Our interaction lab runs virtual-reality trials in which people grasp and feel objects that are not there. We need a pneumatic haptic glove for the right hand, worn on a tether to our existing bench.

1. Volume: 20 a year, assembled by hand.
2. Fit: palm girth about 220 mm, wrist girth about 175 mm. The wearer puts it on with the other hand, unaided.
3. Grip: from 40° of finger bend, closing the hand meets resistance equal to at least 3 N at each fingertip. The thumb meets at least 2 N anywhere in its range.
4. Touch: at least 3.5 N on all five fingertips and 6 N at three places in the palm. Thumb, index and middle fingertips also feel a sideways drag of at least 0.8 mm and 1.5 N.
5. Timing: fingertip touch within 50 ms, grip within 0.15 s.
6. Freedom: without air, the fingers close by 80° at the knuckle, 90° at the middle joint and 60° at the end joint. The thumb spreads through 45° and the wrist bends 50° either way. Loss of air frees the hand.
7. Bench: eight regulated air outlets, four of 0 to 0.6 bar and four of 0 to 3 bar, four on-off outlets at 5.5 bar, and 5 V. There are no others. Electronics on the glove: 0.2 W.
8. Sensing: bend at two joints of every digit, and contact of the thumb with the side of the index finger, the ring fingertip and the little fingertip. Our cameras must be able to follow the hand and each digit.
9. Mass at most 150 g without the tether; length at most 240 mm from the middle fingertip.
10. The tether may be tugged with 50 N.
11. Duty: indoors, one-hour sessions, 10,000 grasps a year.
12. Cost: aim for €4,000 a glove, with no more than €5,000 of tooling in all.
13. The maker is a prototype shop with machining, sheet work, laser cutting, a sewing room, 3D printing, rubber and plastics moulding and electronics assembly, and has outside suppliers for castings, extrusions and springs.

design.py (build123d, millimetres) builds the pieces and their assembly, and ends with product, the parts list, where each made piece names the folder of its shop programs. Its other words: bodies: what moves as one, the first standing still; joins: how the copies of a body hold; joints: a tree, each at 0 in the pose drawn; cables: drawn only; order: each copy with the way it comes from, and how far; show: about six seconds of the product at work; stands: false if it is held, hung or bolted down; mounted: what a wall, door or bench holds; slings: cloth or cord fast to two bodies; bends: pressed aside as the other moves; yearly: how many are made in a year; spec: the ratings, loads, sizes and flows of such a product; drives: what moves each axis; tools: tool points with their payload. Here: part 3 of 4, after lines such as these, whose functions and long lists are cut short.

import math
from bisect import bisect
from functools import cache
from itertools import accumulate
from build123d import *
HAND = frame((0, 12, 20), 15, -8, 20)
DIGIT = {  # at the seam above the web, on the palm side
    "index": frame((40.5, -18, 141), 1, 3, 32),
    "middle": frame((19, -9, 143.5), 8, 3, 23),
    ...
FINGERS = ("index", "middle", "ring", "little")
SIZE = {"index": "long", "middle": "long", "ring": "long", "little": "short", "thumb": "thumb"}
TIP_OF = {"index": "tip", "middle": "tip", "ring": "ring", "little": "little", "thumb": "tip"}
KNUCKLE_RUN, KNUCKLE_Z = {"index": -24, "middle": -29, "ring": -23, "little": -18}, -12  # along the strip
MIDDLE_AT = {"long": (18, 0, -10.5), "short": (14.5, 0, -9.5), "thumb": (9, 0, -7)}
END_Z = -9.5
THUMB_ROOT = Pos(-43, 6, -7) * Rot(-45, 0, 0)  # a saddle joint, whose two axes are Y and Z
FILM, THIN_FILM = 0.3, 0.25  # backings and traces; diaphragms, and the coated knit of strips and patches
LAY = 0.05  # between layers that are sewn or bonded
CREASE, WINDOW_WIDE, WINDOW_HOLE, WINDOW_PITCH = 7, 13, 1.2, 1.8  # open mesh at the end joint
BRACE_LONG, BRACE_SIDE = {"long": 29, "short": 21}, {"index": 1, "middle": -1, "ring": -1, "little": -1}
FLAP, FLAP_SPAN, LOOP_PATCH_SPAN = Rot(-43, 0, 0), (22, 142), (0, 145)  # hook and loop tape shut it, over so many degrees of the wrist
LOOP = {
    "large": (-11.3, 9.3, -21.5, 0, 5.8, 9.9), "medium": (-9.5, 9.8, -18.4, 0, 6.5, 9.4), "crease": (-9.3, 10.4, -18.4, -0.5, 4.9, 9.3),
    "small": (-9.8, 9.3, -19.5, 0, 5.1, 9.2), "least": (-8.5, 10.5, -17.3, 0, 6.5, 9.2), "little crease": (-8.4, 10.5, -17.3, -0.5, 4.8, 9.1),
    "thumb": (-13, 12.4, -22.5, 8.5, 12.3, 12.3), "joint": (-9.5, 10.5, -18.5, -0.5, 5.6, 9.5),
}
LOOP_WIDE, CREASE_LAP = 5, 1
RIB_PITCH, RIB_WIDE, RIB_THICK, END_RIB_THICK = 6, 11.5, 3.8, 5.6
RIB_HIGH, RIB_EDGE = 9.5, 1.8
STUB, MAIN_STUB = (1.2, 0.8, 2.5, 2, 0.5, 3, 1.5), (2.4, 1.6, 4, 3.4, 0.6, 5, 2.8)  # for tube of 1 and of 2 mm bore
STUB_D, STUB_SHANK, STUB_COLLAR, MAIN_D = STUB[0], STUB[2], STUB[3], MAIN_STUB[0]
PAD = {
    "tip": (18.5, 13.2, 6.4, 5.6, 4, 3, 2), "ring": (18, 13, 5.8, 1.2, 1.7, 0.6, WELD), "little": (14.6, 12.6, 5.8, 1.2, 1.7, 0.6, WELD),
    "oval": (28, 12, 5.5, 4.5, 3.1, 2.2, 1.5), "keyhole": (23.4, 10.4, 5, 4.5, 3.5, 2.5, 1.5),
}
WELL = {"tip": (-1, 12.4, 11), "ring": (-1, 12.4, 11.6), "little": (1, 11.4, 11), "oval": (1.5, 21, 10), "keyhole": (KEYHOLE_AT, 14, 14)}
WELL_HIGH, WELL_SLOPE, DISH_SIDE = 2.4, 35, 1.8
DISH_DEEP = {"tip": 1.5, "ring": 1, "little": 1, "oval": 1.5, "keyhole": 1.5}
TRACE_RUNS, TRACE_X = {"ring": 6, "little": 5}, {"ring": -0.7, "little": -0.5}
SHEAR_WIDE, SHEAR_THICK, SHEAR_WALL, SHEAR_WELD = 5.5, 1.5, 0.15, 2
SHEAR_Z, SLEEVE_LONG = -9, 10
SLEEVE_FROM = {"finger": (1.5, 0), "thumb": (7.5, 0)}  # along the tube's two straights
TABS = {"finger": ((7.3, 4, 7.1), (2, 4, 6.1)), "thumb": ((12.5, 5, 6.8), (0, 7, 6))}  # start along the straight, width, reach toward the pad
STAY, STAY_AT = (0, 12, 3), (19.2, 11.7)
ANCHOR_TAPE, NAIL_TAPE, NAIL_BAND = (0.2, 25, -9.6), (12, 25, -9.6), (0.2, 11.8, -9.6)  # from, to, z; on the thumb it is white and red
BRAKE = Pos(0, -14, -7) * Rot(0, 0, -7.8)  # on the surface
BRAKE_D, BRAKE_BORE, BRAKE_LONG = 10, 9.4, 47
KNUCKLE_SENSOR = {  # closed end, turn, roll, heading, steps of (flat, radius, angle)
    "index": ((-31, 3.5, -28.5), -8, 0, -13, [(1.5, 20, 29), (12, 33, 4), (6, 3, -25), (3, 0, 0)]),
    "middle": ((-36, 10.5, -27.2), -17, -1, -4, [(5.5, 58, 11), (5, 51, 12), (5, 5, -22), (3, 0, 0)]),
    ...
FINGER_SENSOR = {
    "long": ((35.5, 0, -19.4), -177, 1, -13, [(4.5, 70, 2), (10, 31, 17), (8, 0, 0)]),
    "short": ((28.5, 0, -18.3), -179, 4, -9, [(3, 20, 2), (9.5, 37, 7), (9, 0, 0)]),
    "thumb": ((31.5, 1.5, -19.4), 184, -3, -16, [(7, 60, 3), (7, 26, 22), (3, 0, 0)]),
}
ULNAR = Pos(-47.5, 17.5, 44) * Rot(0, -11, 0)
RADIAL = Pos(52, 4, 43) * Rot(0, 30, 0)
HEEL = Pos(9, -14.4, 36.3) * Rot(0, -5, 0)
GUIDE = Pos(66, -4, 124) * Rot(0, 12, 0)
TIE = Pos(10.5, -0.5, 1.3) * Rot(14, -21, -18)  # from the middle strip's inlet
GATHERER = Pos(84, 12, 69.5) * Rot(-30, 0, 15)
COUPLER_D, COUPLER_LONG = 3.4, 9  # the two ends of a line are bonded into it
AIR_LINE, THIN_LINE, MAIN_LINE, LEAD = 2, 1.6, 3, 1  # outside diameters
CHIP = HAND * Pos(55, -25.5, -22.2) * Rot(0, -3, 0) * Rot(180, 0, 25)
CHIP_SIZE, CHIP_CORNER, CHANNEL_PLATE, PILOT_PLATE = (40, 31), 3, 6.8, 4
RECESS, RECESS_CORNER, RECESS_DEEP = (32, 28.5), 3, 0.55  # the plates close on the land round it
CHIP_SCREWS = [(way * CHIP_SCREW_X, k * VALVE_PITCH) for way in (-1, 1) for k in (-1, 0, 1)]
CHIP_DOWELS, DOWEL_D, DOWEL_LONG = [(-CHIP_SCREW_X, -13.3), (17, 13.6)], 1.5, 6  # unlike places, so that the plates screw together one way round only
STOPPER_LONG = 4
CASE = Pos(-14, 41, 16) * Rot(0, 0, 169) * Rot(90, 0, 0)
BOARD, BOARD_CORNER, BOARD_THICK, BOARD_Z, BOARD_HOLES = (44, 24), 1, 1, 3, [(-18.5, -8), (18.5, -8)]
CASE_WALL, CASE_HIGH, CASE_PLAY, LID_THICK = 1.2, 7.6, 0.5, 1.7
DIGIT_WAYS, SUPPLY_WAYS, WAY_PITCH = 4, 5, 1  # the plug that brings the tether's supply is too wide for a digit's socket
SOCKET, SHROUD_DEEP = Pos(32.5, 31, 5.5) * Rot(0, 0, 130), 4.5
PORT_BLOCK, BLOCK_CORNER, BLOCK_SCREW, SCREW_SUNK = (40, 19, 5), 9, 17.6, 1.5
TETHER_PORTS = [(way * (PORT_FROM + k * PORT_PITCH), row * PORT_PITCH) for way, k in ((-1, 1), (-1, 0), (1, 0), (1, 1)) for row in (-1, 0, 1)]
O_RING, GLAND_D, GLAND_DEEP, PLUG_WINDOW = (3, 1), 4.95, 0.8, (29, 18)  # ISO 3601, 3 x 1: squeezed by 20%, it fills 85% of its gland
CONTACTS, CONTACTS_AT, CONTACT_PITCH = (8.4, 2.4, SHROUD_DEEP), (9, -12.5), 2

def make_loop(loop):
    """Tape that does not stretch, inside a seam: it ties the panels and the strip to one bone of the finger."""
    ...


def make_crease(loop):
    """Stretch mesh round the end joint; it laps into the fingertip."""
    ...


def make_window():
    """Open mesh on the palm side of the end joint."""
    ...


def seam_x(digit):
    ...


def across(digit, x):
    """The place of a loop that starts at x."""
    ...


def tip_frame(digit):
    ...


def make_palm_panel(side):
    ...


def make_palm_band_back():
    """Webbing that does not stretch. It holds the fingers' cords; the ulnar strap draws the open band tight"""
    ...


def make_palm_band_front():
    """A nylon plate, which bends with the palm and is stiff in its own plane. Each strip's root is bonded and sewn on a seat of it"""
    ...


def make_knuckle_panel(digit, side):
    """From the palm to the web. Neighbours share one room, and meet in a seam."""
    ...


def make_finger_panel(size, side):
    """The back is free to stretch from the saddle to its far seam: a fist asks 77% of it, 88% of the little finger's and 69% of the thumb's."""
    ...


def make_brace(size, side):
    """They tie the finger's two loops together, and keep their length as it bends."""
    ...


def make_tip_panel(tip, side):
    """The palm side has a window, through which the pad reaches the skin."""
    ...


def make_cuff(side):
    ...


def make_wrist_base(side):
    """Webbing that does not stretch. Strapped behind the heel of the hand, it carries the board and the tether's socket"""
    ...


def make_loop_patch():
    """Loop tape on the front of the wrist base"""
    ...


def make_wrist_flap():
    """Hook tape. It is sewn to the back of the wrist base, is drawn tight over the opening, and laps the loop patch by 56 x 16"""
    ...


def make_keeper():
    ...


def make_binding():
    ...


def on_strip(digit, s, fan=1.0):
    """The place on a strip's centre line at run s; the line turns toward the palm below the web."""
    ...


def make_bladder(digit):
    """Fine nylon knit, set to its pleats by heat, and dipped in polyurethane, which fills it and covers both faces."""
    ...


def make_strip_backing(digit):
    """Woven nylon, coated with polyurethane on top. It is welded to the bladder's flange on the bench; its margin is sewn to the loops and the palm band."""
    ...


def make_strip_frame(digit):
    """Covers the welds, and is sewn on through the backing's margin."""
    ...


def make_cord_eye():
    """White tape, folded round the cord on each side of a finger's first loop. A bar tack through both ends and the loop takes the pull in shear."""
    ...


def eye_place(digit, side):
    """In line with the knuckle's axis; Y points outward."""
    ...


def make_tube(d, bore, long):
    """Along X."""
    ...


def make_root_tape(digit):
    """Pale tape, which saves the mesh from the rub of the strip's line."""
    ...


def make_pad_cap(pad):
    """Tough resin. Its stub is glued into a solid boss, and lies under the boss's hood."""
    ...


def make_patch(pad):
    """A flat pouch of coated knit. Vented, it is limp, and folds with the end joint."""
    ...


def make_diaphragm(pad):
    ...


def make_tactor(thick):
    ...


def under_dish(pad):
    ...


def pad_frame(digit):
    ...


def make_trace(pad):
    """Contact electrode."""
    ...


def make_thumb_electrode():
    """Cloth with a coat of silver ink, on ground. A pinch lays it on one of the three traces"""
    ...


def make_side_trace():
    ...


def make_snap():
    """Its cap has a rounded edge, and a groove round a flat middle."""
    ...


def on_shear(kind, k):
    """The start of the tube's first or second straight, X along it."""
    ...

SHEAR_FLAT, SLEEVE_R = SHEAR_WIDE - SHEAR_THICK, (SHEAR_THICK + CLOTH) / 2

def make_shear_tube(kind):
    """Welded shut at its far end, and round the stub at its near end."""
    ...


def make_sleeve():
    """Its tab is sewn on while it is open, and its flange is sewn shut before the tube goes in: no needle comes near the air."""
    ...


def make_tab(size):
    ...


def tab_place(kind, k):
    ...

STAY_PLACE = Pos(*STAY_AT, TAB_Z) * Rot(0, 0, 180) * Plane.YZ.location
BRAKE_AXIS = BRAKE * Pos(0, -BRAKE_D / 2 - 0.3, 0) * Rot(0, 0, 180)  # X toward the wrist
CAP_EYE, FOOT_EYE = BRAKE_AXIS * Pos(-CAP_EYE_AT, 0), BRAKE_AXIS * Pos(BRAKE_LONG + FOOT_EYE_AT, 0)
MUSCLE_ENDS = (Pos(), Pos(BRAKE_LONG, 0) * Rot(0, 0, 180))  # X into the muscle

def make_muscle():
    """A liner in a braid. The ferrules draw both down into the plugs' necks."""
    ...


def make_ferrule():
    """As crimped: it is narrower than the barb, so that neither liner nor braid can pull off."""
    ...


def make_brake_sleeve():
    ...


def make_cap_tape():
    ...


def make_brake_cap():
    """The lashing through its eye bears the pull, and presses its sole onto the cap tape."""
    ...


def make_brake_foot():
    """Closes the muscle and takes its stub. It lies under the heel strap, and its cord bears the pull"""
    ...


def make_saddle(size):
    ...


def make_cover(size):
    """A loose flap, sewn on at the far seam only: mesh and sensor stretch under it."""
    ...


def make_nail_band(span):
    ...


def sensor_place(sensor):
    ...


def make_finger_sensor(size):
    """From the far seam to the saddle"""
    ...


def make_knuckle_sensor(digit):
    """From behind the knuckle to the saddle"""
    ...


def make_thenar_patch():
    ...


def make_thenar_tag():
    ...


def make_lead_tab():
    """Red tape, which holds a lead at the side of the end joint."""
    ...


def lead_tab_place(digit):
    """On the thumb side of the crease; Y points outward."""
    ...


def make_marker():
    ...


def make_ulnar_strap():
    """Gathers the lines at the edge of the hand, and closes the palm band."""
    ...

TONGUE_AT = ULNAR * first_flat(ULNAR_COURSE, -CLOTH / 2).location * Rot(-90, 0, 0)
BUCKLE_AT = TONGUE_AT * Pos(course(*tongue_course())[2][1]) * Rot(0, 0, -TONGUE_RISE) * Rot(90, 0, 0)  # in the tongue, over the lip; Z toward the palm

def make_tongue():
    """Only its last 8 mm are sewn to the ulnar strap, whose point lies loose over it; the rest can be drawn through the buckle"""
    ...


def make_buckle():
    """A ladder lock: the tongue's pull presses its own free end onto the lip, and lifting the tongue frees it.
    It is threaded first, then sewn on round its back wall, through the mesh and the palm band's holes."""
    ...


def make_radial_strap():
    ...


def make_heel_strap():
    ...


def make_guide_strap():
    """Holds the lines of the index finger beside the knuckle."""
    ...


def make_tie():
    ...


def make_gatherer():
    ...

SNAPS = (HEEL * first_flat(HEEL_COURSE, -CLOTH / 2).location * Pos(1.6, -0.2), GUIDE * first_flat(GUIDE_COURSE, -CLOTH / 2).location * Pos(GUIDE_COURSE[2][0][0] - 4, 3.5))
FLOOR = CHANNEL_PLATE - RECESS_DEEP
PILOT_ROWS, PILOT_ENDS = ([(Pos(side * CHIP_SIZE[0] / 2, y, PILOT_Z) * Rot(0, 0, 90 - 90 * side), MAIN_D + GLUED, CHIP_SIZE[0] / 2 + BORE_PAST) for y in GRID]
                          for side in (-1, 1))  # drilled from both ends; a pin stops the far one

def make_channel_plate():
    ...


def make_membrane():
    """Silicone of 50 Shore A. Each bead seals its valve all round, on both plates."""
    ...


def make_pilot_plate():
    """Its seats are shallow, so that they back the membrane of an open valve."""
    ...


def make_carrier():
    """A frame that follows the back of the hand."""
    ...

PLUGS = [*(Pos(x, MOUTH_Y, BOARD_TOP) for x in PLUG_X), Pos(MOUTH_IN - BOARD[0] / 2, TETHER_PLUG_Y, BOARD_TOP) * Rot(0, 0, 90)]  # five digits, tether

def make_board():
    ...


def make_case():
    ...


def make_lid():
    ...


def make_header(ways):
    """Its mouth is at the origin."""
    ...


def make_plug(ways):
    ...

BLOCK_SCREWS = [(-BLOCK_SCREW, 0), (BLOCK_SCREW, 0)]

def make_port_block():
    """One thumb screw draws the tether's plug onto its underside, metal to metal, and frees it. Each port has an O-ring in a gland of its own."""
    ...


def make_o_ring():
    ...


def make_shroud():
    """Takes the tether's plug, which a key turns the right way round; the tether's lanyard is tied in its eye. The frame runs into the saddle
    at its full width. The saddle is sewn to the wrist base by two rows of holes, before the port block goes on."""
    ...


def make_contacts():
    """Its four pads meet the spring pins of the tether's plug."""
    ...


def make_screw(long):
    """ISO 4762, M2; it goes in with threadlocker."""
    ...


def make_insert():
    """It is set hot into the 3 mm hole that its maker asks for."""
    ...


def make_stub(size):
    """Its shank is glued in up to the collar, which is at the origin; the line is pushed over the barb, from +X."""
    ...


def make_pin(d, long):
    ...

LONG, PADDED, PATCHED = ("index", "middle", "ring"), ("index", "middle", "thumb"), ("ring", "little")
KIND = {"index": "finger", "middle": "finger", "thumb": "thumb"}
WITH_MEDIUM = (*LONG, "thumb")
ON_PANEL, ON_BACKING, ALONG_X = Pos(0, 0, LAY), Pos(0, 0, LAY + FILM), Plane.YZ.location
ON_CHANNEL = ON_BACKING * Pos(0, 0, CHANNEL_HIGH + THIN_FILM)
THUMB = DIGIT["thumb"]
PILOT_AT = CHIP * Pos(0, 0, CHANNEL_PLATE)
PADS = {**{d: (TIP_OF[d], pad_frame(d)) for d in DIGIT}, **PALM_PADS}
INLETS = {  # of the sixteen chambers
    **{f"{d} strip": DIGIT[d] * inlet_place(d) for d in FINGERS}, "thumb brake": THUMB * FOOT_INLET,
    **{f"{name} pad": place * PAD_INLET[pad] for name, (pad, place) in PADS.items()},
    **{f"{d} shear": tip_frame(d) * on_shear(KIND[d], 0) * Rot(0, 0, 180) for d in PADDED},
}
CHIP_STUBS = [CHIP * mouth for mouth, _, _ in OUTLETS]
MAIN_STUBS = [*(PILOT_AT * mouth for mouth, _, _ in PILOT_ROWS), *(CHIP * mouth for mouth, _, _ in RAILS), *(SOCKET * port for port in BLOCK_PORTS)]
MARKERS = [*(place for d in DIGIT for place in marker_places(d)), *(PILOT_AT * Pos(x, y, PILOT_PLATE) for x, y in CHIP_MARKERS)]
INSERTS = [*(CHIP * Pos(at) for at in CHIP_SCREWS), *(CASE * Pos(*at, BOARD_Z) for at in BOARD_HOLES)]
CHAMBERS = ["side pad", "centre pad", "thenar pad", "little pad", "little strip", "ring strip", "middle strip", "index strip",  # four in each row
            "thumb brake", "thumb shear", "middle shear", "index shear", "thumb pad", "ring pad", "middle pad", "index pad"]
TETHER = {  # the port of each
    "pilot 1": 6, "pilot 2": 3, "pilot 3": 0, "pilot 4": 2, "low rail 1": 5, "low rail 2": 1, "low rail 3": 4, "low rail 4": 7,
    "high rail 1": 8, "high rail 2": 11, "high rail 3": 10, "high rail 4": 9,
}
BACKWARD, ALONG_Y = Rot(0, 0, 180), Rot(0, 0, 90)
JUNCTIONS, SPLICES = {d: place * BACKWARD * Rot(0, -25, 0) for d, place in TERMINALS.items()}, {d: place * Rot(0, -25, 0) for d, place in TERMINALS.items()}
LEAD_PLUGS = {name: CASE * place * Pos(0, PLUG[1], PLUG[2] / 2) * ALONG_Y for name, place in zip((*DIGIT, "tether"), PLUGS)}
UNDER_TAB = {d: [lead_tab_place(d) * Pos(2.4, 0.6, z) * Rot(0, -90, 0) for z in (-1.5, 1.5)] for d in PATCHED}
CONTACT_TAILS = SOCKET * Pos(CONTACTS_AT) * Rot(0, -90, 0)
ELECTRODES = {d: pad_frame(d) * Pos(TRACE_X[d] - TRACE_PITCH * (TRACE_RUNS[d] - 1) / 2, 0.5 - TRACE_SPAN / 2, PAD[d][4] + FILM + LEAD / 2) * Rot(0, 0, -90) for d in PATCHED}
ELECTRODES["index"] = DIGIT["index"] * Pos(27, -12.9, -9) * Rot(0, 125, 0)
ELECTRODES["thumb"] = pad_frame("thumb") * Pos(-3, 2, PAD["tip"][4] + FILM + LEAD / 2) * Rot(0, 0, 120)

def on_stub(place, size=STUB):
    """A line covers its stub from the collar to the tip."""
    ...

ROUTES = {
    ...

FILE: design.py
    "middle lead": [("middle proximal", (30.5, 25, 137)), ("middle root", (22.5, 44.5, 132), (16.5, 48, 122.5)),
        ("palm", (6.5, 42, 106), (-1.5, 36, 90), (-1.5, 36.5, 75.5), (2.5, 46, 65.5), (1.5, 59, 57), (-7.5, 62.5, 45))],
    "ring lead": [("ring proximal", (3, 29.5, 133)), ("ring root", (0.5, 51, 125), (-2.5, 54, 114.5)),
        ("palm", (-7.5, 47.5, 97.5), (-6.5, 34.5, 82), (-12, 38, 71), (-18.5, 47, 63), (-21.5, 64, 50.5))],
    "little lead": [("little proximal", (-24.5, 35, 115)), ("little root", (-18.5, 55, 111), (-17.5, 57.5, 100.5)),
        ("palm", (-11.5, 60.5, 84), (-6, 56, 66.5), (-10.5, 38, 57.5), (-27, 39.5, 47))],
    "thumb lead": [("thumb metacarpal", (57.5, -18.5, 80.5)),
        ("palm", (56.5, -7.5, 73), (54, 3.5, 65), (47.5, 16, 50), (43, 29, 44.5), (31.5, 40, 53.5), (12.5, 43.5, 44.5))],
    "ring electrode": [("ring tip", (-10, -2, 179)), ("ring middle", *UNDER_TAB["ring"], (-5, 14.5, 173), (-4.5, 27, 164.5)), ("ring proximal", (-1.5, 35.5, 154))],
    "little electrode": [("little tip", (-42.5, 5, 151.5)), ("little middle", *UNDER_TAB["little"], (-37.5, 21, 146.5), (-33, 30, 134.5)), ("little proximal", (-36, 30, 130.5))],
    "index electrode": [("index middle", (59.5, -10.5, 160.5)), ("index proximal", (65.5, -3.5, 156), (56.5, 1, 149.5))],
    "thumb electrode": [("thumb tip", (38.5, -49.5, 136)), ("thumb proximal", (46.5, -42, 130.5), (55.5, -34.5, 110.5), (61, -40, 99))],
    "tether lead": [("palm", (36.5, 36, 15.5), (28, 37.5, 19))],
    "pilot 1": [("palm", (7, 52, 43.5), (15.5, 61.5, 39.5), (28.5, 62, 40.5), (37, 52, 38.5), (36.5, 42, 29))],
    "pilot 2": [("palm", (13, 48.5, 42.5), (20, 57.5, 35.5), (33, 58.5, 33), (41.5, 49, 32.5), (42, 36.5, 28))],
    "pilot 3": [("palm", (19.5, 43.5, 42.5), (25, 50.5, 35.5), (36, 54, 35.5), (46.5, 47.5, 40), (48.5, 34, 40), (45.5, 26, 31.5))],
    "pilot 4": [("palm", (22.5, 41.5, 40.5), (23.5, 46, 33.5), (30, 49.5, 27), (41, 46, 25), (45, 39, 27), (44.5, 32, 29), (40, 23.5, 27.5))],
    "low rail 1": [("palm", (45.5, 23, 64), (52.5, 16, 61), (53, 8.5, 51), (48.5, 7.5, 41), (39.5, 10.5, 34.5), (32.5, 18, 27.5))],
    "low rail 2": [("palm", (48, 26.5, 67.5), (53, 34.5, 58), (47.5, 43.5, 49.5), (37, 43, 41), (33.5, 33.5, 33.5), (37, 25.5, 26.5))],
    "low rail 3": [("palm", (47.5, 22, 75), (53.5, 21.5, 67.5), (54, 26.5, 57.5), (50.5, 36.5, 51.5), (42.5, 41.5, 47.5), (33, 38.5, 41.5), (30.5, 31, 32.5))],
    "low rail 4": [("palm", (50.5, 26.5, 81.5), (55.5, 35.5, 73.5), (53, 45, 66.5), (45.5, 52, 58.5), (35, 51.5, 50), (27.5, 43.5, 41.5), (26.5, 36, 29.5))],
    "high rail 1": [("palm", (-17, 41.5, 71.5), (-24, 39.5, 59.5), (-18, 42, 47.5), (-4.5, 44, 44.5), (9.5, 42.5, 46.5), (21, 37, 41.5), (25, 32.5, 29.5))],
    "high rail 2": [("palm", (-14, 48, 80), (-23.5, 52, 71), (-25, 52, 58.5), (-15.5, 50.5, 48), (-3, 46, 42), (8, 41, 38), (19, 37.5, 30))],
    "high rail 3": [("palm", (-12, 49, 85.5), (-20.5, 56, 78), (-26, 55.5, 66.5), (-22.5, 55.5, 54.5), (-13, 52.5, 44), (-2, 49, 39.5), (10, 47.5, 37), (22, 44, 30))],
    "high rail 4": [("palm", (-15, 43.5, 96.5), (-25.5, 53, 91.5), (-27, 59.5, 78.5), (-21, 59, 64.5), (-12, 55, 52.5), (-1, 53, 42.5), (11, 51, 34), (24, 46.5, 28))],
}
CORD_WAYS = {  # on the hand, at the thumb side and at the other: from the back of the palm band to the eye, and on to the seat
    "index": (([(65, -77, -12.5), (73.5, -86, -9), (82.5, -92.5, -4), (92.5, -95.5, 3)], [(93, -92.5, 17.5), (85.5, -85, 18), (80, -77, 16.5)]),
        ([(81, -54, -14.5), (89, -60, -13.5), (96, -65.5, -9.5), (102, -71, -1.5)], [(101.5, -69.5, 11.5), (95.5, -65, 13.5), (90, -61, 13)])),
    "middle": (([(82, -46, -14.5), (91, -54, -13.5), (99, -62, -8), (106.5, -69.5, -1)], [(101.5, -68.5, 14), (93, -60, 15), (86, -52, 14)]),
        ([(82, -24, -14), (92, -31, -13), (100.5, -38, -7.5), (109.5, -45.5, -0.5)], [(108.5, -46.5, 12), (101, -41.5, 14), (94.5, -37, 14)])),
    "ring": (([(80, -19, -14), (90, -25.5, -13), (99.5, -33, -9.5), (108.5, -39.5, -3.5)], [(106, -42, 10.5), (97, -36, 12.5), (90, -30, 12)]),
        ([(73, -2, -13.5), (86, -4.5, -13), (97.5, -9.5, -8), (107.5, -16, -0.5)], [(108.5, -19, 12.5), (101.5, -16.5, 14.5), (95.5, -14.5, 15)])),
    "little": (([(72, 0, -13), (82.5, -0.5, -11.5), (92.5, -3, -8), (101.5, -6, -1)], [(99.5, -11.5, 13), (90.5, -8.5, 14.5), (83, -5, 14.5)]),
        ([(60, 12, -12), (71, 17, -7), (82, 17, -0.5), (93.5, 14, 6)], [(95.5, 12, 16), (89.5, 13, 17.5), (85, 12.5, 18.5)])),
}


def stations(start, runs, end):
    """Point and direction of a line, from the places at its start through its runs to those at its end."""
    stops = [*start, *(stop for run in runs for stop in run[1:]), *(place * BACKWARD for place in end[::-1])]
    points = [stop.position if isinstance(stop, Location) else Vector(stop) for stop in stops]
    bent = lambda a, b, c: ((b - a) / (b - a).length ** 2 + (c - b) / (c - b).length ** 2).normalized()
    return [(at, (stop * Pos(1, 0)).position - at if isinstance(stop, Location) else bent(*points[k - 1:k + 2])) for k, (stop, at) in enumerate(zip(stops, points))]


LINE_ENDS = {  # diameter, start, end
    **{name: (THIN_LINE if name.removesuffix(" pad") in DIGIT else AIR_LINE, on_stub(INLETS[name]), on_stub(stub)) for name, stub in zip(CHAMBERS, CHIP_STUBS)},
    **{name: (MAIN_LINE, on_stub(MAIN_STUBS[k], MAIN_STUB), on_stub(MAIN_STUBS[len(TETHER) + port], MAIN_STUB)) for k, (name, port) in enumerate(TETHER.items())},
    **{f"{d} lead": (LEAD, [JUNCTIONS[d]], [LEAD_PLUGS[d]]) for d in DIGIT},
    **{f"{d} electrode": (LEAD, [place], [SPLICES[d]]) for d, place in ELECTRODES.items()},
    "tether lead": (LEAD, [CONTACT_TAILS], [LEAD_PLUGS["tether"]]),
}
LINES = {name: stations(start, ROUTES[name], end) for name, (_, start, end) in LINE_ENDS.items()}
COUPLERS = {"index shear": 5, "thumb shear": 5, "thumb brake": 2, "thumb pad": 8}  # the station that each sits at
COUPLER_AT = [Plane(LINES[name][k][0], z_dir=LINES[name][k][1]).location * Rot(0, -90, 0) * Pos(-COUPLER_LONG / 2, 0) for name, k in COUPLERS.items()]

if __name__ == "__main__":
    assembly = Compound(children=[
        HAND * make_palm_panel(1),  # Palm panel-1
        HAND * make_palm_panel(-1),  # Back panel-1
        DIGIT["index"] * make_knuckle_panel("index", 1),  # Index knuckle front-1
        DIGIT["index"] * make_knuckle_panel("index", -1),  # Index knuckle back-1
        DIGIT["middle"] * make_knuckle_panel("middle", 1),  # Middle knuckle front-1
        DIGIT["middle"] * make_knuckle_panel("middle", -1),  # Middle knuckle back-1
        DIGIT["ring"] * make_knuckle_panel("ring", 1),  # Ring knuckle front-1
        DIGIT["ring"] * make_knuckle_panel("ring", -1),  # Ring knuckle back-1
        DIGIT["little"] * make_knuckle_panel("little", 1),  # Little knuckle front-1
        DIGIT["little"] * make_knuckle_panel("little", -1),  # Little knuckle back-1
        THUMB * make_knuckle_panel("thumb", 1),  # Thumb knuckle front-1
        THUMB * make_knuckle_panel("thumb", -1),  # Thumb knuckle back-1
        *[DIGIT[d] * make_finger_panel("long", 1) for d in LONG],  # Long front
        *[DIGIT[d] * make_finger_panel("long", -1) for d in LONG],  # Long back
        DIGIT["little"] * make_finger_panel("short", 1),  # Little front-1
        DIGIT["little"] * make_finger_panel("short", -1),  # Little back-1
        THUMB * make_finger_panel("thumb", 1),  # Thumb front-1
        THUMB * make_finger_panel("thumb", -1),  # Thumb back-1
        *[tip_frame(d) * make_tip_panel("tip", 1) for d in PADDED],  # Open tip front
        *[tip_frame(d) * make_tip_panel("tip", -1) for d in PADDED],  # Open tip back
        tip_frame("ring") * make_tip_panel("ring", 1),  # Ring tip front-1
        tip_frame("ring") * make_tip_panel("ring", -1),  # Ring tip back-1
        tip_frame("little") * make_tip_panel("little", 1),  # Little tip front-1
        tip_frame("little") * make_tip_panel("little", -1),  # Little tip back-1
        *[across(d, 0) * make_loop("large") for d in LONG],  # Large loop
        across("little", 0) * make_loop("small"),  # Small loop-1
        across("thumb", 0) * make_loop("thumb"),  # Thumb loop-1
        *[across(d, seam_x(d) - LOOP_WIDE) * make_loop("medium") for d in LONG],  # Medium loop
        across("little", seam_x("little") - LOOP_WIDE) * make_loop("least"),  # Least loop-1
        across("thumb", seam_x("thumb") - LOOP_WIDE) * make_loop("joint"),  # Joint loop-1
        *[across(d, seam_x(d)) * make_crease("crease") for d in WITH_MEDIUM],  # Crease
        across("little", seam_x("little")) * make_crease("little crease"),  # Little crease-1
        *[tip_frame(d) * Pos(-CREASE / 2, 0.5, LOOP["crease"][3]) * make_window() for d in DIGIT],  # Mesh window
        HAND * make_cuff(1),  # Cuff front-1
        HAND * make_cuff(-1),  # Cuff back-1
        HAND * make_keeper(),  # Cuff keeper-1
        HAND * make_wrist_base(1),  # Wrist base front-1
        HAND * make_wrist_base(-1),  # Wrist base back-1
        HAND * FLAP * make_loop_patch(),  # Loop patch-1
        HAND * FLAP * make_wrist_flap(),  # Wrist flap-1
        HAND * make_palm_band_front(),  # Palm band front-1
        HAND * make_palm_band_back(),  # Palm band back-1
        DIGIT["index"] * make_brace("long", BRACE_SIDE["index"]),  # Index brace-1
        *[DIGIT[d] * make_brace("long", BRACE_SIDE[d]) for d in LONG[1:]],  # Long brace
        DIGIT["little"] * make_brace("short", BRACE_SIDE["little"]),  # Little brace-1
        THUMB * make_binding(),  # Thumb binding-1
        HAND * make_root_tape("index"),  # Index root tape-1
        HAND * make_root_tape("middle"),  # Middle root tape-1
        HAND * make_root_tape("ring"),  # Ring root tape-1
        HAND * make_root_tape("little"),  # Little root tape-1
        DIGIT["index"] * ON_PANEL * make_strip_backing("index"),  # Index backing-1
        DIGIT["middle"] * ON_PANEL * make_strip_backing("middle"),  # Middle backing-1
        DIGIT["ring"] * ON_PANEL * make_strip_backing("ring"),  # Ring backing-1
        DIGIT["little"] * ON_PANEL * make_strip_backing("little"),  # Little backing-1
        DIGIT["index"] * ON_BACKING * make_bladder("index"),  # Index knuckle bladder-1
        DIGIT["middle"] * ON_BACKING * make_bladder("middle"),  # Middle knuckle bladder-1
        DIGIT["ring"] * ON_BACKING * make_bladder("ring"),  # Ring knuckle bladder-1
        DIGIT["little"] * ON_BACKING * make_bladder("little"),  # Little knuckle bladder-1
        DIGIT["index"] * ON_CHANNEL * make_strip_frame("index"),  # Index frame-1
        DIGIT["middle"] * ON_CHANNEL * make_strip_frame("middle"),  # Middle frame-1
        DIGIT["ring"] * ON_CHANNEL * make_strip_frame("ring"),  # Ring frame-1
        DIGIT["little"] * ON_CHANNEL * make_strip_frame("little"),  # Little frame-1
        *[eye_place(d, side) * make_cord_eye() for d in FINGERS for side in (-1, 1)],  # Cord eye
        *[pad_frame(d) * make_pad_cap("tip") for d in PADDED],  # Tip pad
        pad_frame("ring") * make_patch("ring"),  # Ring patch-1
        pad_frame("little") * make_patch("little"),  # Little patch-1
        PADS["thenar"][1] * make_pad_cap("keyhole"),  # Keyhole pad-1
        *[PADS[name][1] * make_pad_cap("oval") for name in ("centre", "side")],  # Oval pad
        *[pad_frame(d) * make_diaphragm("tip") for d in PADDED],  # Tip diaphragm
        pad_frame("ring") * make_diaphragm("ring"),  # Ring diaphragm-1
        pad_frame("little") * make_diaphragm("little"),  # Little diaphragm-1
        PADS["thenar"][1] * make_diaphragm("keyhole"),  # Keyhole diaphragm-1
        *[PADS[name][1] * make_diaphragm("oval") for name in ("centre", "side")],  # Oval diaphragm
        *[place * under_dish(pad) * make_tactor(DISH_DEEP[pad]) for pad, place in PADS.values() if pad not in PATCHED],  # Tactor
        *[pad_frame(d) * under_dish(d) * make_tactor(DISH_DEEP[d]) for d in PATCHED],  # Thin tactor
        pad_frame("ring") * Pos(TRACE_X["ring"], 0, PAD["ring"][4]) * make_trace("ring"),  # Ring trace-1
        pad_frame("little") * Pos(TRACE_X["little"], 0, PAD["little"][4]) * make_trace("little"),  # Little trace-1
        DIGIT["index"] * make_side_trace(),  # Side trace-1
        pad_frame("thumb") * Pos(0, 0, PAD["tip"][4]) * make_thumb_electrode(),  # Thumb electrode-1
        *[tip_frame(d) * Pos(0, 0, SHEAR_Z) * make_shear_tube("finger") for d in PADDED[:2]],  # Shear tube
        tip_frame("thumb") * Pos(0, 0, SHEAR_Z) * make_shear_tube("thumb"),  # Thumb shear tube-1
        *[tip_frame(d) * on_shear(KIND[d], k) * Pos(x, 0) * ALONG_X * make_sleeve() for d in PADDED for k, x in enumerate(SLEEVE_FROM[KIND[d]])],  # Sleeve
        *[tip_frame(d) * tab_place("finger", 0) * make_tab(TABS["finger"][0]) for d in PADDED[:2]],  # Lower tab
        *[tip_frame(d) * tab_place("finger", 1) * make_tab(TABS["finger"][1]) for d in PADDED[:2]],  # Upper tab
        tip_frame("thumb") * tab_place("thumb", 0) * make_tab(TABS["thumb"][0]),  # Thumb lower tab-1
        tip_frame("thumb") * tab_place("thumb", 1) * make_tab(TABS["thumb"][1]),  # Thumb upper tab-1
        *[tip_frame(d) * STAY_PLACE * make_tab(STAY) for d in PADDED],  # Stay
        *[tip_frame(d) * make_nail_band(ANCHOR_TAPE) for d in PADDED[:2]],  # Anchor tape
        tip_frame("thumb") * make_nail_band(NAIL_TAPE),  # Nail tape-1
        tip_frame("thumb") * make_nail_band(NAIL_BAND),  # Nail band-1
        THUMB * BRAKE_AXIS * make_muscle(),  # Thumb bladder-1
        *[THUMB * BRAKE_AXIS * end * Pos(0.1, 0) * make_ferrule() for end in MUSCLE_ENDS],  # Ferrule
        THUMB * make_cap_tape(),  # Cap tape-1
        THUMB * BRAKE * make_brake_sleeve(),  # Thumb sleeve-1
        THUMB * BRAKE_AXIS * make_brake_cap(),  # End cap-1
        THUMB * BRAKE_AXIS * make_brake_foot(),  # Inlet plug-1
        THUMB * make_thenar_patch(),  # Thenar patch-1
        THUMB * make_thenar_tag(),  # Thenar tag-1
        *[lead_tab_place(d) * make_lead_tab() for d in PATCHED],  # Lead tab
        *[DIGIT[d] * make_saddle("long") for d in LONG],  # Long saddle
        DIGIT["little"] * make_saddle("short"),  # Little saddle-1
        THUMB * make_saddle("thumb"),  # Thumb saddle-1
        *[DIGIT[d] * make_cover("long") for d in LONG],  # Long cover
        DIGIT["little"] * make_cover("short"),  # Little cover-1
        THUMB * make_cover("thumb"),  # Thumb cover-1
        *[DIGIT[d] * sensor_place(FINGER_SENSOR["long"]) * make_finger_sensor("long") for d in LONG],  # Long sensor
        DIGIT["little"] * sensor_place(FINGER_SENSOR["short"]) * make_finger_sensor("short"),  # Little sensor-1
        THUMB * sensor_place(FINGER_SENSOR["thumb"]) * make_finger_sensor("thumb"),  # Thumb sensor-1
        DIGIT["index"] * sensor_place(KNUCKLE_SENSOR["index"]) * make_knuckle_sensor("index"),  # Index knuckle sensor-1
        DIGIT["middle"] * sensor_place(KNUCKLE_SENSOR["middle"]) * make_knuckle_sensor("middle"),  # Middle knuckle sensor-1
        DIGIT["ring"] * sensor_place(KNUCKLE_SENSOR["ring"]) * make_knuckle_sensor("ring"),  # Ring knuckle sensor-1
        DIGIT["little"] * sensor_place(KNUCKLE_SENSOR["little"]) * make_knuckle_sensor("little"),  # Little knuckle sensor-1
        THUMB * sensor_place(KNUCKLE_SENSOR["thumb"]) * make_knuckle_sensor("thumb"),  # Thumb knuckle sensor-1
        *[place * make_marker() for place in MARKERS],  # Marker
        ULNAR * make_ulnar_strap(),  # Ulnar strap-1
        TONGUE_AT * make_tongue(),  # Strap tongue-1
        BUCKLE_AT * make_buckle(),  # Buckle-1
        RADIAL * make_radial_strap(),  # Radial strap-1
        HEEL * make_heel_strap(),  # Heel strap-1
        GUIDE * make_guide_strap(),  # Guide strap-1
        *[place * make_snap() for place in SNAPS],  # Snap
        INLETS["middle strip"] * TIE * ALONG_X * make_tie(),  # Tie-1
        GATHERER * make_gatherer(),  # Gatherer-1
        *[place * make_tube(COUPLER_D, AIR_LINE, COUPLER_LONG) for place in COUPLER_AT[:3]],  # Coupler
        COUPLER_AT[3] * make_tube(COUPLER_D, THIN_LINE, COUPLER_LONG),  # Thin coupler-1
        CHIP * make_carrier(),  # Carrier-1
        CHIP * make_channel_plate(),  # Channel plate-1
        CHIP * Pos(0, 0, FLOOR + RECESS_DEEP / 2) * make_membrane(),  # Valve membrane-1
        PILOT_AT * make_pilot_plate(),  # Pilot plate-1
        *[CHIP * Pos(*at, CHANNEL_PLATE - DOWEL_LONG / 2) * make_pin(DOWEL_D, DOWEL_LONG) for at in CHIP_DOWELS],  # Dowel
        *[PILOT_AT * mouth * Rot(0, -90, 0) * make_pin(MAIN_D, STOPPER_LONG) for mouth, _, _ in PILOT_ENDS],  # Stopper
        *[PILOT_AT * Pos(*at, PILOT_PLATE) * make_screw(14) for at in CHIP_SCREWS],  # Chip screw
        SOCKET * make_shroud(),  # Shroud-1
        SOCKET * Pos(CONTACTS_AT) * make_contacts(),  # Contact block-1
        *[SOCKET * Pos(*at, GLAND_DEEP - O_RING[1] / 2) * make_o_ring() for at in TETHER_PORTS],  # Port seal
        SOCKET * make_port_block(),  # Port block-1
        *[SOCKET * Pos(*at, SCREW_SUNK - SHROUD_DEEP) * Rot(180, 0, 0) * make_screw(8) for at in BLOCK_SCREWS],  # Block screw
        CASE * make_case(),  # Case-1
        CASE * Pos(0, 0, BOARD_Z) * make_board(),  # Board-1
        CASE * Pos(0, 0, CASE_HIGH) * make_lid(),  # Lid-1
        *[CASE * Pos(*at, CASE_HIGH + CASE_WALL) * make_screw(8) for at in BOARD_HOLES],  # Lid screw
        *[CASE * place * make_header(DIGIT_WAYS) for place in PLUGS[:-1]],  # Header
        *[CASE * place * make_plug(DIGIT_WAYS) for place in PLUGS[:-1]],  # Plug
        CASE * PLUGS[-1] * make_header(SUPPLY_WAYS),  # Supply header-1
        CASE * PLUGS[-1] * make_plug(SUPPLY_WAYS),  # Supply plug-1
        *[place * make_insert() for place in INSERTS],  # Insert
        *[place * make_stub(STUB) for place in (*INLETS.values(), *CHIP_STUBS)],  # Stub
        *[place * make_stub(MAIN_STUB) for place in MAIN_STUBS],  # Main stub
    ])


# ---- Product
def point(place, *at):
    return [round(v, 2) for v in (place * Pos(*at or (0, 0, 0))).position]


def way(place, *along):
    return [round(v, 4) for v in (place * Pos(*along)).position - place.position]


def numbered(name, first, last):
    return [f"{name}-{k}" for k in range(first, last + 1)]


def ones(*names):
    return [f"{name}-1" for name in names]


def made(material, finish, *names, **words):
    return {name: {"folder": name.lower().replace(" ", "_"), "material": material, "finish": finish, **words} for name in names}


def bought(name, material, finish, grams, **words):
    return {"bought": name, "material": material, "finish": finish, "grams": grams, **words}


def of_each(digits, *roles):
    return [f"{digit.title()} {role}" for digit in digits for role in roles]


def copies(digit):
    """The copies of a digit, by what they do."""
    own, k, size = digit.title(), list(DIGIT).index(digit) + 1, SIZE[digit]
    c = {role: f"{own} {role}-1" for role in ("knuckle front", "knuckle back", "knuckle sensor", "root tape", "backing", "frame")}
    c |= {role: f"Long {role}-{k}" if digit in LONG else f"{own} {role}-1" for role in ("front", "back", "saddle", "cover", "sensor")}
    c["loop"], c["end loop"], c["crease"] = {"long": (f"Large loop-{k}", f"Medium loop-{k}", f"Crease-{k}"), "short": ones("Small loop", "Least loop", "Little crease"),
                                             "thumb": ("Thumb loop-1", "Joint loop-1", "Crease-4")}[size]
    c |= {"bladder": f"{own} knuckle bladder-1", "brace": f"Long brace-{k - 1}" if digit in LONG[1:] else f"{own} brace-1"}
    c |= {"window": f"Mesh window-{k}", "eyes": numbered("Cord eye", 2 * k - 1, 2 * k), "stub": f"Stub-{k}", "pad stub": f"Stub-{k + 5}", "markers": numbered("Marker", 3 * k - 2, 3 * k)}
    if digit in PATCHED:
        c["tactor"] = f"Thin tactor-{PATCHED.index(digit) + 1}"
        return c | {role: f"{own} {role}-1" for role in ("tip front", "tip back", "diaphragm", "trace")} | {"pad": f"{own} patch-1", "nail": f"{own} tip back-1"}
    n = PADDED.index(digit) + 1
    c |= {role: f"Thumb {role}-1" if digit == "thumb" else f"{role.capitalize()}-{n}" for role in ("shear tube", "lower tab", "upper tab")}
    c["nail"], c["upper nail"] = ones("Nail band", "Nail tape") if digit == "thumb" else 2 * [f"Anchor tape-{n}"]
    return c | {"tip front": f"Open tip front-{n}", "tip back": f"Open tip back-{n}", "pad": f"Tip pad-{n}", "diaphragm": f"Tip diaphragm-{n}", "tactor": f"Tactor-{n}",
                "lower sleeve": f"Sleeve-{2 * n - 1}", "upper sleeve": f"Sleeve-{2 * n}", "stay": f"Stay-{n}", "shear stub": f"Stub-{n + 13}"}


MESH, RED, WHITE, BLACK, STITCHES, COPPER = "#8a7f78 fabric", "#c8242c fabric", "#ece6d6 fabric", "#1c1e1e fabric", "#30352f fabric", "#c98a74 plastic"
PIECES = {
    **made("fabric", MESH, *of_each(DIGIT, "knuckle front", "knuckle back"), *of_each(("long", "little", "thumb"), "front", "back"), flexible=True),
    **made("fabric", MESH, "Palm panel", "Back panel",
           *of_each(("open", *PATCHED), "tip front", "tip back"), *(f"{size} loop" for size in ("Large", "Small", "Thumb", "Medium", "Least", "Joint")), "Crease", "Little crease",
           "Palm band back"),
    **made("fabric", "#a07c72 fabric", "Mesh window"),
    **made("fabric", "#9bd750 fabric", "Cuff front", "Cuff back"),
    **made("fabric", BLACK, "Stay", "Thenar tag", "Thumb binding", "Thumb electrode", "Cuff keeper", "Wrist base front", "Wrist base back", "Wrist flap", "Loop patch",
           *of_each(("long", "little", "thumb"), "sensor"), *of_each(DIGIT, "knuckle sensor")),
    **made("fabric", BLACK, *of_each(FINGERS, "backing"), flexible=True),

    **made("fabric", "#a6a69e fabric", *of_each(FINGERS, "root tape")),
    **made("fabric", "#55564f fabric", *of_each(FINGERS, "frame"), *of_each(("long", "little", "thumb"), "saddle")),
    **made("fabric", "#7d7a70 fabric", "Thumb sleeve"),
    **made("fabric", "#1e82c8 fabric", *of_each((*PATCHED, "side"), "trace")),
    **made("fabric", WHITE, "Sleeve", "Lower tab", "Upper tab", "Thumb lower tab", "Thumb upper tab", "Anchor tape", "Nail tape", "Cord eye", *of_each(("index", "long", "little"), "brace")),
    **made("fabric", RED, *of_each(("ulnar", "radial", "heel", "guide"), "strap"), "Strap tongue", "Tie", "Lead tab", "Cap tape", "Thenar patch", "Nail band", *of_each(("long", "little", "thumb"), "cover")),
    **made("fabric", "black plastic", *of_each(FINGERS, "knuckle bladder"), flexible=True),
    **made("PVC", "black plastic", *of_each(("tip", *PATCHED, "keyhole", "oval"), "diaphragm"), flexible=True),
    **made("resin", "black plastic", "Tip pad", "Keyhole pad", "Oval pad", "Inlet plug"),
    **made("fabric", "#1c2c2c plastic", "Ring patch", "Little patch", flexible=True),
    **made("resin", "#e6e0d0 plastic", "Gatherer", "End cap"),
    **made("acrylic", "clear", "Tactor", "Thin tactor"),
    **made("silicone", "black rubber", "Valve membrane"),
    **made("aluminium 6061-T6", "aluminium 6061-T6", "Channel plate", "Pilot plate", "Port block"),
    **made("PA12", "black plastic", "Carrier", "Case", "Lid", "Shroud", "Buckle"),
    **made("PA12", "#a6a69e plastic", "Palm band front"),
    **made("FR4", "green plastic", "Board"),
    "Shear tube": bought("lay-flat polyurethane tube 6 x 0.15 x 30, ends welded, 3 bar", "TPU", "#c8962a rubber", 0.09, flexible=True),
    "Thumb shear tube": bought("lay-flat polyurethane tube 6 x 0.15 x 35, ends welded, 3 bar", "TPU", "#c8962a rubber", 0.1, flexible=True),
    "Thumb bladder": bought("air muscle hose, liner in a braid of 46 degrees, 10 x 47, 4 bar", "rubber NR", "#c8962a rubber", 0.45, flexible=True),
    "Ferrule": bought("crimp ferrule 10 x 0.3 x 2.6", "aluminium 6061-T6", "black paint", 0.06, set=True),
    "Stub": bought("barbed stub with collar for tube of 1 mm bore, shank 1.2", "stainless steel 304", "stainless steel 304", 0.04),
    "Main stub": bought("barbed stub with collar for tube of 2 mm bore, shank 2.4", "stainless steel 304", "stainless steel 304", 0.21),
    "Stopper": bought("aluminium pin 2.4 x 4", "aluminium 6061-T6", "aluminium 6061-T6", 0.05),
    "Marker": bought("reflective tracking marker 4 mm, self-adhesive", "ABS", "white plastic", 0.05),
    "Snap": bought("capped snap fastener 11 mm", "PA6", "black plastic", 0.25),
    "Coupler": bought("bonded sleeve coupler for 2 mm tube, 3.4 x 9", "PA6", "#e6e0d0 plastic", 0.06),
    "Thin coupler": bought("bonded sleeve coupler for 1.6 mm tube, 3.4 x 9", "PA6", "#e6e0d0 plastic", 0.07),
    "Header": bought("JST SM04B-SRSS-TB socket, 1 A", "PA6", "white plastic", 0.1),
    "Plug": bought("JST SHR-04V-S plug, 1 A", "PA6", "white plastic", 0.05),
    "Supply header": bought("JST SM05B-SRSS-TB socket, 1 A", "PA6", "white plastic", 0.12),
    "Supply plug": bought("JST SHR-05V-S plug, 1 A", "PA6", "white plastic", 0.06),
    "Contact block": bought("target connector for spring pins, 4 ways, 2 mm pitch, 1 A", "PA6", "black plastic", 0.2),
    "Insert": {"bought": "INSERT M2x3"}, "Dowel": {"bought": "ISO2338 1.5x6"}, "Port seal": {"bought": "ORING 3x1"},
    "Chip screw": {"bought": "ISO4762 M2x14"}, "Block screw": {"bought": "ISO4762 M2x8"}, "Lid screw": {"bought": "ISO4762 M2x8"},
}

BODIES, JOINS, JOINTS, SLINGS, BENDS, DRIVES, TOOLS, ORDER = {"palm": ["Back panel-1"]}, [], [], [], [], [], [], []
HAND_SPEED, RISE, SPREAD = 300, 0.035, 20  # the wearer's, in degrees a second; of a pad, in seconds; degrees

# What the air gives. No chamber bleeds, so each takes the whole pressure of its rail
PAD_BAR, STRIP_BAR, MUSCLE_BAR, SHEAR_BAR, PILOT_BAR = 0.6, 3, 3, 2, 5.5
# A pad: its diaphragm bears out to the middle of the dish's side
PAD_ARM, PAD_STROKE = {"tip": -8, "palm": 13}, {"tip": 2, "palm": 2 * DISH_DEEP["oval"]}
PAD_NEWTONS = {pad: PAD_BAR / 10 * (wide - DISH_SIDE) * (long - wide + math.pi / 4 * (wide - DISH_SIDE)) for pad, (_, long, wide) in WELL.items()}
# A strip: filled, its pockets swell across their gaps, and bear on each other with 3 N while the finger is still straight.
# From 35 degrees on they bear with the whole of their flanks. Their thrust goes into the palm band and the loops, and the finger's cord
# takes it back from the first loop to the band, at the height of the knuckle's axis; the braces do the same across the middle joint
FLANK_HIGH = RIB_HIGH - RIB_THICK / 2
POCKET_NEWTONS = STRIP_BAR / 10 * (RIB_WIDE - RIB_THICK) * FLANK_HIGH
# A shear drive: what is still flat of the tube after the stroke pulls, less the stay's 7 N a millimetre. The pad's own push stretches that by 0.35
SHEAR_STROKE, SHEAR_ARM, STAY_RATE = 1, 15, 7
SHEAR_NEWTONS = SHEAR_BAR / 10 * 2 * SLEEVE_LONG * (SHEAR_FLAT - SHEAR_STROKE / (1 - 2 / math.pi)) / (math.pi / 2 - 1) - STAY_RATE * SHEAR_STROKE
# The thumb's muscle: its 38 mm of free braid lie at 46 degrees. The thumb's range lengthens it by -3.7 to 11.5 mm, which is 51 to 25 degrees
BRAID = math.radians(46)
BRAKE_NEWTONS = MUSCLE_BAR / 10 * math.pi / 4 * BRAKE_BORE ** 2 * (3 * math.cos(BRAID) ** 2 - 1) / math.sin(BRAID) ** 2


def brake_torque(axis):
    """Of the thumb's muscle, about an axis of the thumb's root."""
    cap, foot = ((THUMB_ROOT.inverse() * eye).position for eye in (CAP_EYE, FOOT_EYE))
    return abs(cap.cross((foot - cap).normalized()).dot(Vector(axis))) * BRAKE_NEWTONS / 1000


def join(how, first, *others):
    JOINS.extend([first, other, how] for other in dict.fromkeys(others))


def put(place, along, *names, travel=30, into=ORDER):
    """One after the other, each from the same side."""
    into.extend({"put": name if isinstance(name, list) else [name], "from": way(place, *along), "travel": travel} for name in names)


def hinge(name, on, moves, place, axis, span, flexes, brake=None, torque=0.0, speed=HAND_SPEED, **words):
    """Cloth or film is the hinge. Where no air chamber acts on it, the wearer's hand holds it.
    The strips and the muscle push a digit open against the wearer, who closes it, and at whose speed they work."""
    JOINTS.append({"name": name, "type": "hinge", "on": on, "moves": moves, "at": point(place), "axis": way(place, *axis), "range": span, "flexes": flexes})
    if brake:
        DRIVES.append({"joint": name, "by": brake, "rated": round(torque, 3), "peak": round(torque, 3), "speed": speed, **words})
    else:
        JOINTS[-1]["holds_by"] = "hand"


def air_pad(name, on, kind, cap, diaphragm, tactor, stub):
    """Air rolls the dish out of the cap, and the tactor presses the skin."""
    (pad, place), arm = PADS[name], PAD_ARM[kind]
    angle, steps = round(math.degrees(PAD_STROKE[kind] / abs(arm))), [{"put": [cap]}]
    BODIES[f"{name} tactor"] = [tactor]
    BODIES.setdefault(on, []).extend([cap, diaphragm, stub])
    join("glue", cap, diaphragm, stub)
    join("glue", diaphragm, tactor)
    hinge(f"{name} press", on, f"{name} tactor", place * Pos(WELL[pad][0] - arm, 0, -THIN_FILM / 2), (0, math.copysign(1, arm), 0), [0, angle], diaphragm,
          [diaphragm, tactor], PAD_NEWTONS[pad] * abs(arm) / 1000, round(angle / RISE))
    put(INLETS[f"{name} pad"], (1, 0, 0), stub, travel=10, into=steps)
    put(place, (0, 0, -1), diaphragm, tactor, travel=10, into=steps)
    ORDER.append({"group": f"{name} pad", "steps": steps})


UP, DOWN, OUT, FLEX = (0, 0, 1), (0, 0, -1), (1, 0, 0), (0, -1, 0)

# Palm, with its three pads
ORDER.append({"put": ["Palm panel-1"]})
for k, (name, kind, n) in enumerate((("thenar", "Keyhole", 1), ("centre", "Oval", 1), ("side", "Oval", 2))):
    air_pad(name, "palm", "palm", f"{kind} pad-{n}", f"{kind} diaphragm-{n}", f"Tactor-{k + 4}", f"Stub-{k + 11}")
    join("glue", "Palm panel-1", f"{kind} diaphragm-{n}")
    put(PADS[name][1], UP, f"@{name} pad")
join("sew", "Palm panel-1", *ones("Back panel", "Cuff front", "Wrist base front", "Palm band front"))
join("sew", "Back panel-1", *ones("Cuff back", "Wrist base back", "Palm band back"))
join("sew", "Cuff front-1", *ones("Cuff back", "Cuff keeper"))
join("sew", "Wrist base front-1", *ones("Wrist base back", "Loop patch"))
join("sew", "Wrist base back-1", "Wrist flap-1")
join("sew", "Palm band front-1", "Palm band back-1")
put(HAND, DOWN, *ones("Palm band front", "Palm band back", "Back panel", "Cuff back", "Wrist base back"), travel=60)
put(HAND, UP, *ones("Wrist base front", "Cuff front", "Cuff keeper"), travel=60)
put(HAND * FLAP, UP, *ones("Loop patch", "Wrist flap"))

# Digits
for digit, place in DIGIT.items():
    c, size, tip = copies(digit), SIZE[digit], tip_frame(digit)
    root, first, second, end = (f"{digit} {link}" for link in ("root", "proximal", "middle", "tip"))
    pick = lambda *roles: [c[role] for role in roles]
    if digit == "thumb":
        first, second = "thumb metacarpal", "thumb proximal"
    cloth = pick("knuckle front", "knuckle back", "knuckle sensor", "front", "back", "sensor")
    BODIES[root] = [c["knuckle sensor"]] if digit == "thumb" else pick("stub", "frame", "bladder")
    BODIES[first] = [*pick("loop", "saddle"), c["markers"][0]]
    BODIES[second] = [*pick("end loop", "cover", "crease", "window"), c["markers"][1], *cloth[3:]]
    BODIES[end] = [*pick("tip front", "tip back"), c["markers"][2]]
    SLINGS += [[name, "palm", first] for name in cloth[:3]] + [[name, first, second] for name in cloth[3:]] + [[c["crease"], second, end]]
    join("sew", c["knuckle front"], "Palm panel-1", *pick("knuckle back", "loop"))
    join("sew", c["knuckle back"], "Back panel-1", *pick("loop", "knuckle sensor"))
    join("sew", c["front"], *pick("back", "loop", "end loop"))
    join("sew", c["back"], *pick("loop", "saddle", "end loop", "sensor", "cover"))  # the last three at the far seam
    join("sew", c["saddle"], *pick("loop", "sensor", "knuckle sensor"))
    join("sew", c["crease"], *pick("end loop", "window", "tip front", "tip back"))
    join("sew", c["tip front"], c["tip back"])
    for marker, seat in zip(c["markers"], pick("saddle", "cover", "nail")):
        join("glue", marker, seat)
    put(place, DOWN, *pick("knuckle back", "back", "tip back"))
    put(place, UP, *pick("loop", "end loop", "crease", "knuckle front", "front", "window"))
    air_pad(digit, f"{digit} pad" if digit in PADDED else end, "tip", *pick("pad", "diaphragm", "tactor", "pad stub"))
    put(place, UP, c["tip front"], f"@{digit} pad")
    put(place, DOWN, *pick("saddle", "sensor", "knuckle sensor"))

    if digit != "thumb":
        BENDS.append(pick("bladder", "pad"))  # in a fist, the pad's edge lays the last, limp pocket over
        BODIES[first] += [*pick("knuckle front", "backing", "brace"), *c["eyes"]]
        SLINGS += [[c["backing"], "palm", second], *([name, first, second] for name in pick("frame", "bladder", "brace"))]
        torque = lambda z: POCKET_NEWTONS * (LAY + FILM + FLANK_HIGH / 2 - z) / 1000
        join("sew", c["root tape"], "Palm panel-1", "Palm band front-1")
        join("sew", c["backing"], "Palm band front-1", *pick("frame", "front", "knuckle front", "loop", "end loop"))
        join("sew", c["loop"], *c["eyes"])
        join("sew", c["brace"], *pick("front", "back"))
        join("weld", c["bladder"], c["backing"])
        join("glue", c["bladder"], c["stub"])
        knuckle = place * Pos(0, 0, KNUCKLE_Z) * Pos(on_strip(digit, KNUCKLE_RUN[digit]).position)
        hinge(f"{digit} knuckle", root, first, knuckle, FLEX, [0, 90], c["knuckle front"], pick("bladder", "knuckle front"), torque(KNUCKLE_Z))
        hinge(f"{digit} spread", "palm", root, knuckle, UP, [-SPREAD, SPREAD], c["knuckle front"])
        JOINTS[-1]["after"] = {f"{other} spread": math.copysign(SPREAD, FINGERS.index(other) - FINGERS.index(digit)) for other in FINGERS if other != digit}
        hinge(f"{digit} middle joint", first, second, place * Pos(MIDDLE_AT[size]), FLEX, [0, 100], c["front"], pick("bladder", "front"), torque(MIDDLE_AT[size][2]),
              **{"with": f"{digit} knuckle"})
        steps = [{"put": [c["backing"]]}]
        put(place, UP, *pick("stub", "bladder"), travel=12, into=steps)
        ORDER.append({"group": f"{digit} strip", "steps": steps})
        put(HAND, UP, c["root tape"])
        put(place, (0, BRACE_SIDE[digit], 0), c["brace"], travel=1.5)
        put(place, UP, c["eyes"], f"@{digit} strip", c["frame"])
    put(place, DOWN, c["cover"])
    hinge(f"{digit} end joint", second, end, tip * Pos(-CREASE / 2, 0, END_Z), FLEX, [0, 80 if digit == "thumb" else 70], c["crease"])
    TOOLS.append({"on": c["tactor"], "at": point(PADS[digit][1] * under_dish(TIP_OF[digit])), "payload_kg": 0})

    if digit in PADDED:
        nails = list(dict.fromkeys(pick("nail", "upper nail")))
        BODIES[f"{digit} pad"] += pick("lower tab", "upper tab", "stay", "lower sleeve")
        BODIES[end] += [*pick("upper sleeve", "shear tube", "shear stub"), *nails]
        SLINGS += [[name, end, f"{digit} pad"] for name in pick("lower tab", "upper tab", "stay", "lower sleeve")]
        join("sew", c["tip back"], *nails)
        join("sew", c["lower sleeve"], *pick("nail", "lower tab"))
        join("sew", c["upper sleeve"], *pick("upper nail", "upper tab"))
        join("sew", c["stay"], c["tip front"])
        join("glue", c["pad"], *pick("lower tab", "upper tab", "stay"))
        join("glue", c["shear tube"], *pick("lower sleeve", "upper sleeve", "shear stub"))
        angle = round(math.degrees(SHEAR_STROKE / SHEAR_ARM))
        hinge(f"{digit} shear", end, f"{digit} pad", tip * on_shear(KIND[digit], 1) * Pos(SLEEVE_LONG - SHEAR_WELD, 0), UP, [0, angle], c["shear tube"],
              pick("shear tube", "lower sleeve"), SHEAR_NEWTONS * SHEAR_ARM / 1000, round(angle / RISE))
        for k, which in enumerate(("lower", "upper")):
            steps = [{"put": [c[f"{which} sleeve"]]}]
            put(tip * on_shear(KIND[digit], k), (0, -1, 1), c[f"{which} tab"], travel=10, into=steps)
            ORDER.append({"group": f"{digit} {which} sleeve", "steps": steps})
        steps = [{"put": [c["shear tube"]]}]
        put(tip * on_shear(KIND[digit], 0), (-1, 0, 0), f"@{digit} lower sleeve", c["shear stub"], travel=20, into=steps)
        put(tip * on_shear(KIND[digit], 1), OUT, f"@{digit} upper sleeve", travel=14, into=steps)
        ORDER.append({"group": f"{digit} shear", "steps": steps})
        put(tip, DOWN, *nails)
        put(tip, FLEX, f"@{digit} shear", travel=10)
        put(tip, UP, c["stay"], travel=12)
    else:
        BODIES[end].append(c["trace"])
        BENDS.append(pick("pad", "end loop"))  # and a patch's limp edge folds against the loop
        join("glue", c["diaphragm"], c["tip front"])
        join("glue", c["pad"], c["trace"])
        put(tip, UP, c["trace"])

# Thumb: its muscle pulls across both axes of its root
c = copies("thumb")
BODIES["thumb root"] += ones("Thumb bladder", "Thumb sleeve")
BODIES["thumb metacarpal"] += [c["knuckle back"], *ones("End cap", "Ferrule", "Cap tape", "Thenar patch", "Thenar tag")]
BODIES["thumb proximal"].append("Thumb binding-1")
BODIES["thumb pad"].append("Thumb electrode-1")
BODIES["index middle"].append("Side trace-1")
BODIES["index proximal"] += ["Guide strap-1", "Snap-2"]
SLINGS += [[name, "palm", "thumb metacarpal"] for name in ones("Thumb bladder", "Thumb sleeve")]
hinge("thumb spread", "palm", "thumb root", THUMB * THUMB_ROOT, UP, [-5, 25], c["knuckle back"], ["Thumb bladder-1", c["knuckle back"]], brake_torque(UP),
      **{"with": "thumb opposition"})
hinge("thumb opposition", "thumb root", "thumb metacarpal", THUMB * THUMB_ROOT, FLEX, [-10, 35], c["knuckle front"], ["Thumb bladder-1", c["knuckle front"]], brake_torque(FLEX),
      **{"with": "thumb spread"})
hinge("thumb knuckle", "thumb metacarpal", "thumb proximal", THUMB * Pos(MIDDLE_AT["thumb"]), FLEX, [0, 55], c["front"])
join("crimp", "Thumb bladder-1", *ones("End cap", "Inlet plug"), *numbered("Ferrule", 1, 2))
join("glue", "Inlet plug-1", "Stub-5")
join("sew", "Inlet plug-1", "Heel strap-1")
join("sew", "Cap tape-1", "End cap-1")
join("glue", c["pad"], "Thumb electrode-1")
join("sew", c["knuckle front"], "Thumb sleeve-1")
join("sew", c["knuckle back"], *ones("Cap tape", "Thumb sleeve", "Thenar patch", "Thenar tag"))
join("sew", c["front"], *ones("Cap tape", "Thumb binding"))
join("sew", c["back"], "Cap tape-1")
join("sew", "Side trace-1", "Long front-1")
steps = [{"put": ["Thumb bladder-1"]}]
put(THUMB * BRAKE_AXIS, (-1, 0, 0), "Ferrule-1", "End cap-1", travel=8, into=steps)
put(THUMB * BRAKE_AXIS, OUT, "Ferrule-2", "Inlet plug-1", travel=8, into=steps)
put(INLETS["thumb brake"], OUT, "Stub-5", travel=8, into=steps)
ORDER.append({"group": "thumb brake", "steps": steps})
put(THUMB, FLEX, *ones("Cap tape", "Thumb binding", "Thenar patch", "Thenar tag"), "@thumb brake", "Thumb sleeve-1")
put(THUMB, UP, "Thumb electrode-1", travel=10)
put(DIGIT["index"], FLEX, "Side trace-1")


# Valve chip, tether socket and wrist board
def stubs_in(steps, name, first, places):
    for k, place in enumerate(places):
        join("glue", steps[0]["put"][0], f"{name}-{first + k}")
        put(place, OUT, f"{name}-{first + k}", travel=6, into=steps)


def with_inserts(name, place, first, last):
    steps = [{"put": [f"{name}-1"]}]
    join("press", f"{name}-1", *numbered("Insert", first, last))  # set hot
    put(place, UP, numbered("Insert", first, last), travel=12, into=steps)
    return steps


chip, pilots, block = ([{"put": [name]}] for name in ones("Channel plate", "Pilot plate", "Port block"))
stubs_in(chip, "Stub", 17, CHIP_STUBS)
stubs_in(pilots, "Main stub", 1, MAIN_STUBS[:4])
stubs_in(pilots, "Stopper", 1, [PILOT_AT * mouth for mouth, _, _ in PILOT_ENDS])
stubs_in(chip, "Main stub", 5, MAIN_STUBS[4:12])
stubs_in(block, "Main stub", 13, MAIN_STUBS[12:])
SEALS = numbered("Port seal", 1, len(TETHER_PORTS))
join("press", "Port block-1", *SEALS)  # a gland grips its ring by the outside
put(SOCKET, DOWN, SEALS, travel=6, into=block)
HEADERS = [*numbered("Header", 1, 5), "Supply header-1"]
carrier, case = with_inserts("Carrier", CHIP, 1, 6), with_inserts("Case", CASE, 7, 8)
put(CHIP, UP, "@channel plate", ones("Valve membrane"), numbered("Dowel", 1, 2), "@pilot plate", numbered("Chip screw", 1, 6), into=carrier)
put(CASE, UP, "Board-1", HEADERS, into=case)  # the sockets are soldered on before
put(CASE, (0, 1, 0), numbered("Plug", 1, 5), travel=8, into=case)
put(CASE, (-1, 0, 0), "Supply plug-1", travel=8, into=case)
put(CASE, UP, "Lid-1", numbered("Lid screw", 1, 2), into=case)
ORDER += [{"group": name, "steps": steps} for name, steps in (("channel plate", chip), ("pilot plate", pilots), ("port block", block), ("valve chip", carrier), ("wrist board", case))]
put(CHIP, UP, "@valve chip", numbered("Marker", 16, 18))
put(SOCKET, FLEX, "Shroud-1", "@port block")
put(SOCKET, DOWN, numbered("Block screw", 1, 2), "Contact block-1", travel=12)
put(CASE, UP, "@wrist board")
for k, place in enumerate(MARKERS[:15]):
    put(place, UP, f"Marker-{k + 1}", travel=6)
join("glue", "Channel plate-1", *numbered("Dowel", 1, 2))
join("glue", "Pilot plate-1", *numbered("Marker", 16, 18))
join("glue", "Carrier-1", "Back panel-1")
join("glue", "Wrist base back-1", "Case-1")
join("sew", "Wrist base back-1", "Shroud-1")
join("glue", "Shroud-1", "Contact block-1")
join("solder", "Board-1", *HEADERS)
JOINS += [[header, plug, "press"] for header, plug in zip(HEADERS, [*numbered("Plug", 1, 5), "Supply plug-1"])]  # plugged by hand

join("sew", "Back panel-1", *ones("Ulnar strap", "Radial strap"))
join("sew", "Ulnar strap-1", *ones("Strap tongue", "Palm band back"))
join("sew", "Palm panel-1", "Buckle-1")
join("tie", "Strap tongue-1", "Buckle-1")  # wound round its bar
join("sew", "Heel strap-1", *ones("Radial strap", "Palm panel"))
join("sew", "Guide strap-1", *ones("Index knuckle front", "Index knuckle back"))
join("sew", "Tie-1", "Middle root tape-1")
join("glue", "Snap-1", "Heel strap-1")
join("glue", "Snap-2", "Guide strap-1")
for tab, digit in zip(numbered("Lead tab", 1, 2), PATCHED):
    BODIES[f"{digit} middle"].append(tab)
    join("sew", copies(digit)["crease"], tab)
    put(lead_tab_place(digit), (0, 1, 0), tab, travel=3)
ORDER.append({"group": "buckle", "steps": [{"put": ["Buckle-1"]}, {"put": ["Strap tongue-1"], "in_place": "threaded"}]})
put(HAND, UP, "Tie-1", "@buckle")
put(ULNAR, (-1, 0, 0), "Ulnar strap-1", travel=50)
put(HEEL, FLEX, "Heel strap-1", "Snap-1")
put(RADIAL, OUT, "Radial strap-1", "Gatherer-1", travel=50)
put(GUIDE, OUT, "Guide strap-1", "Snap-2", travel=15)


# Lines, leads and stitches
def link_of(copy):
    return next((link for link, members in BODIES.items() if copy in members), "palm")
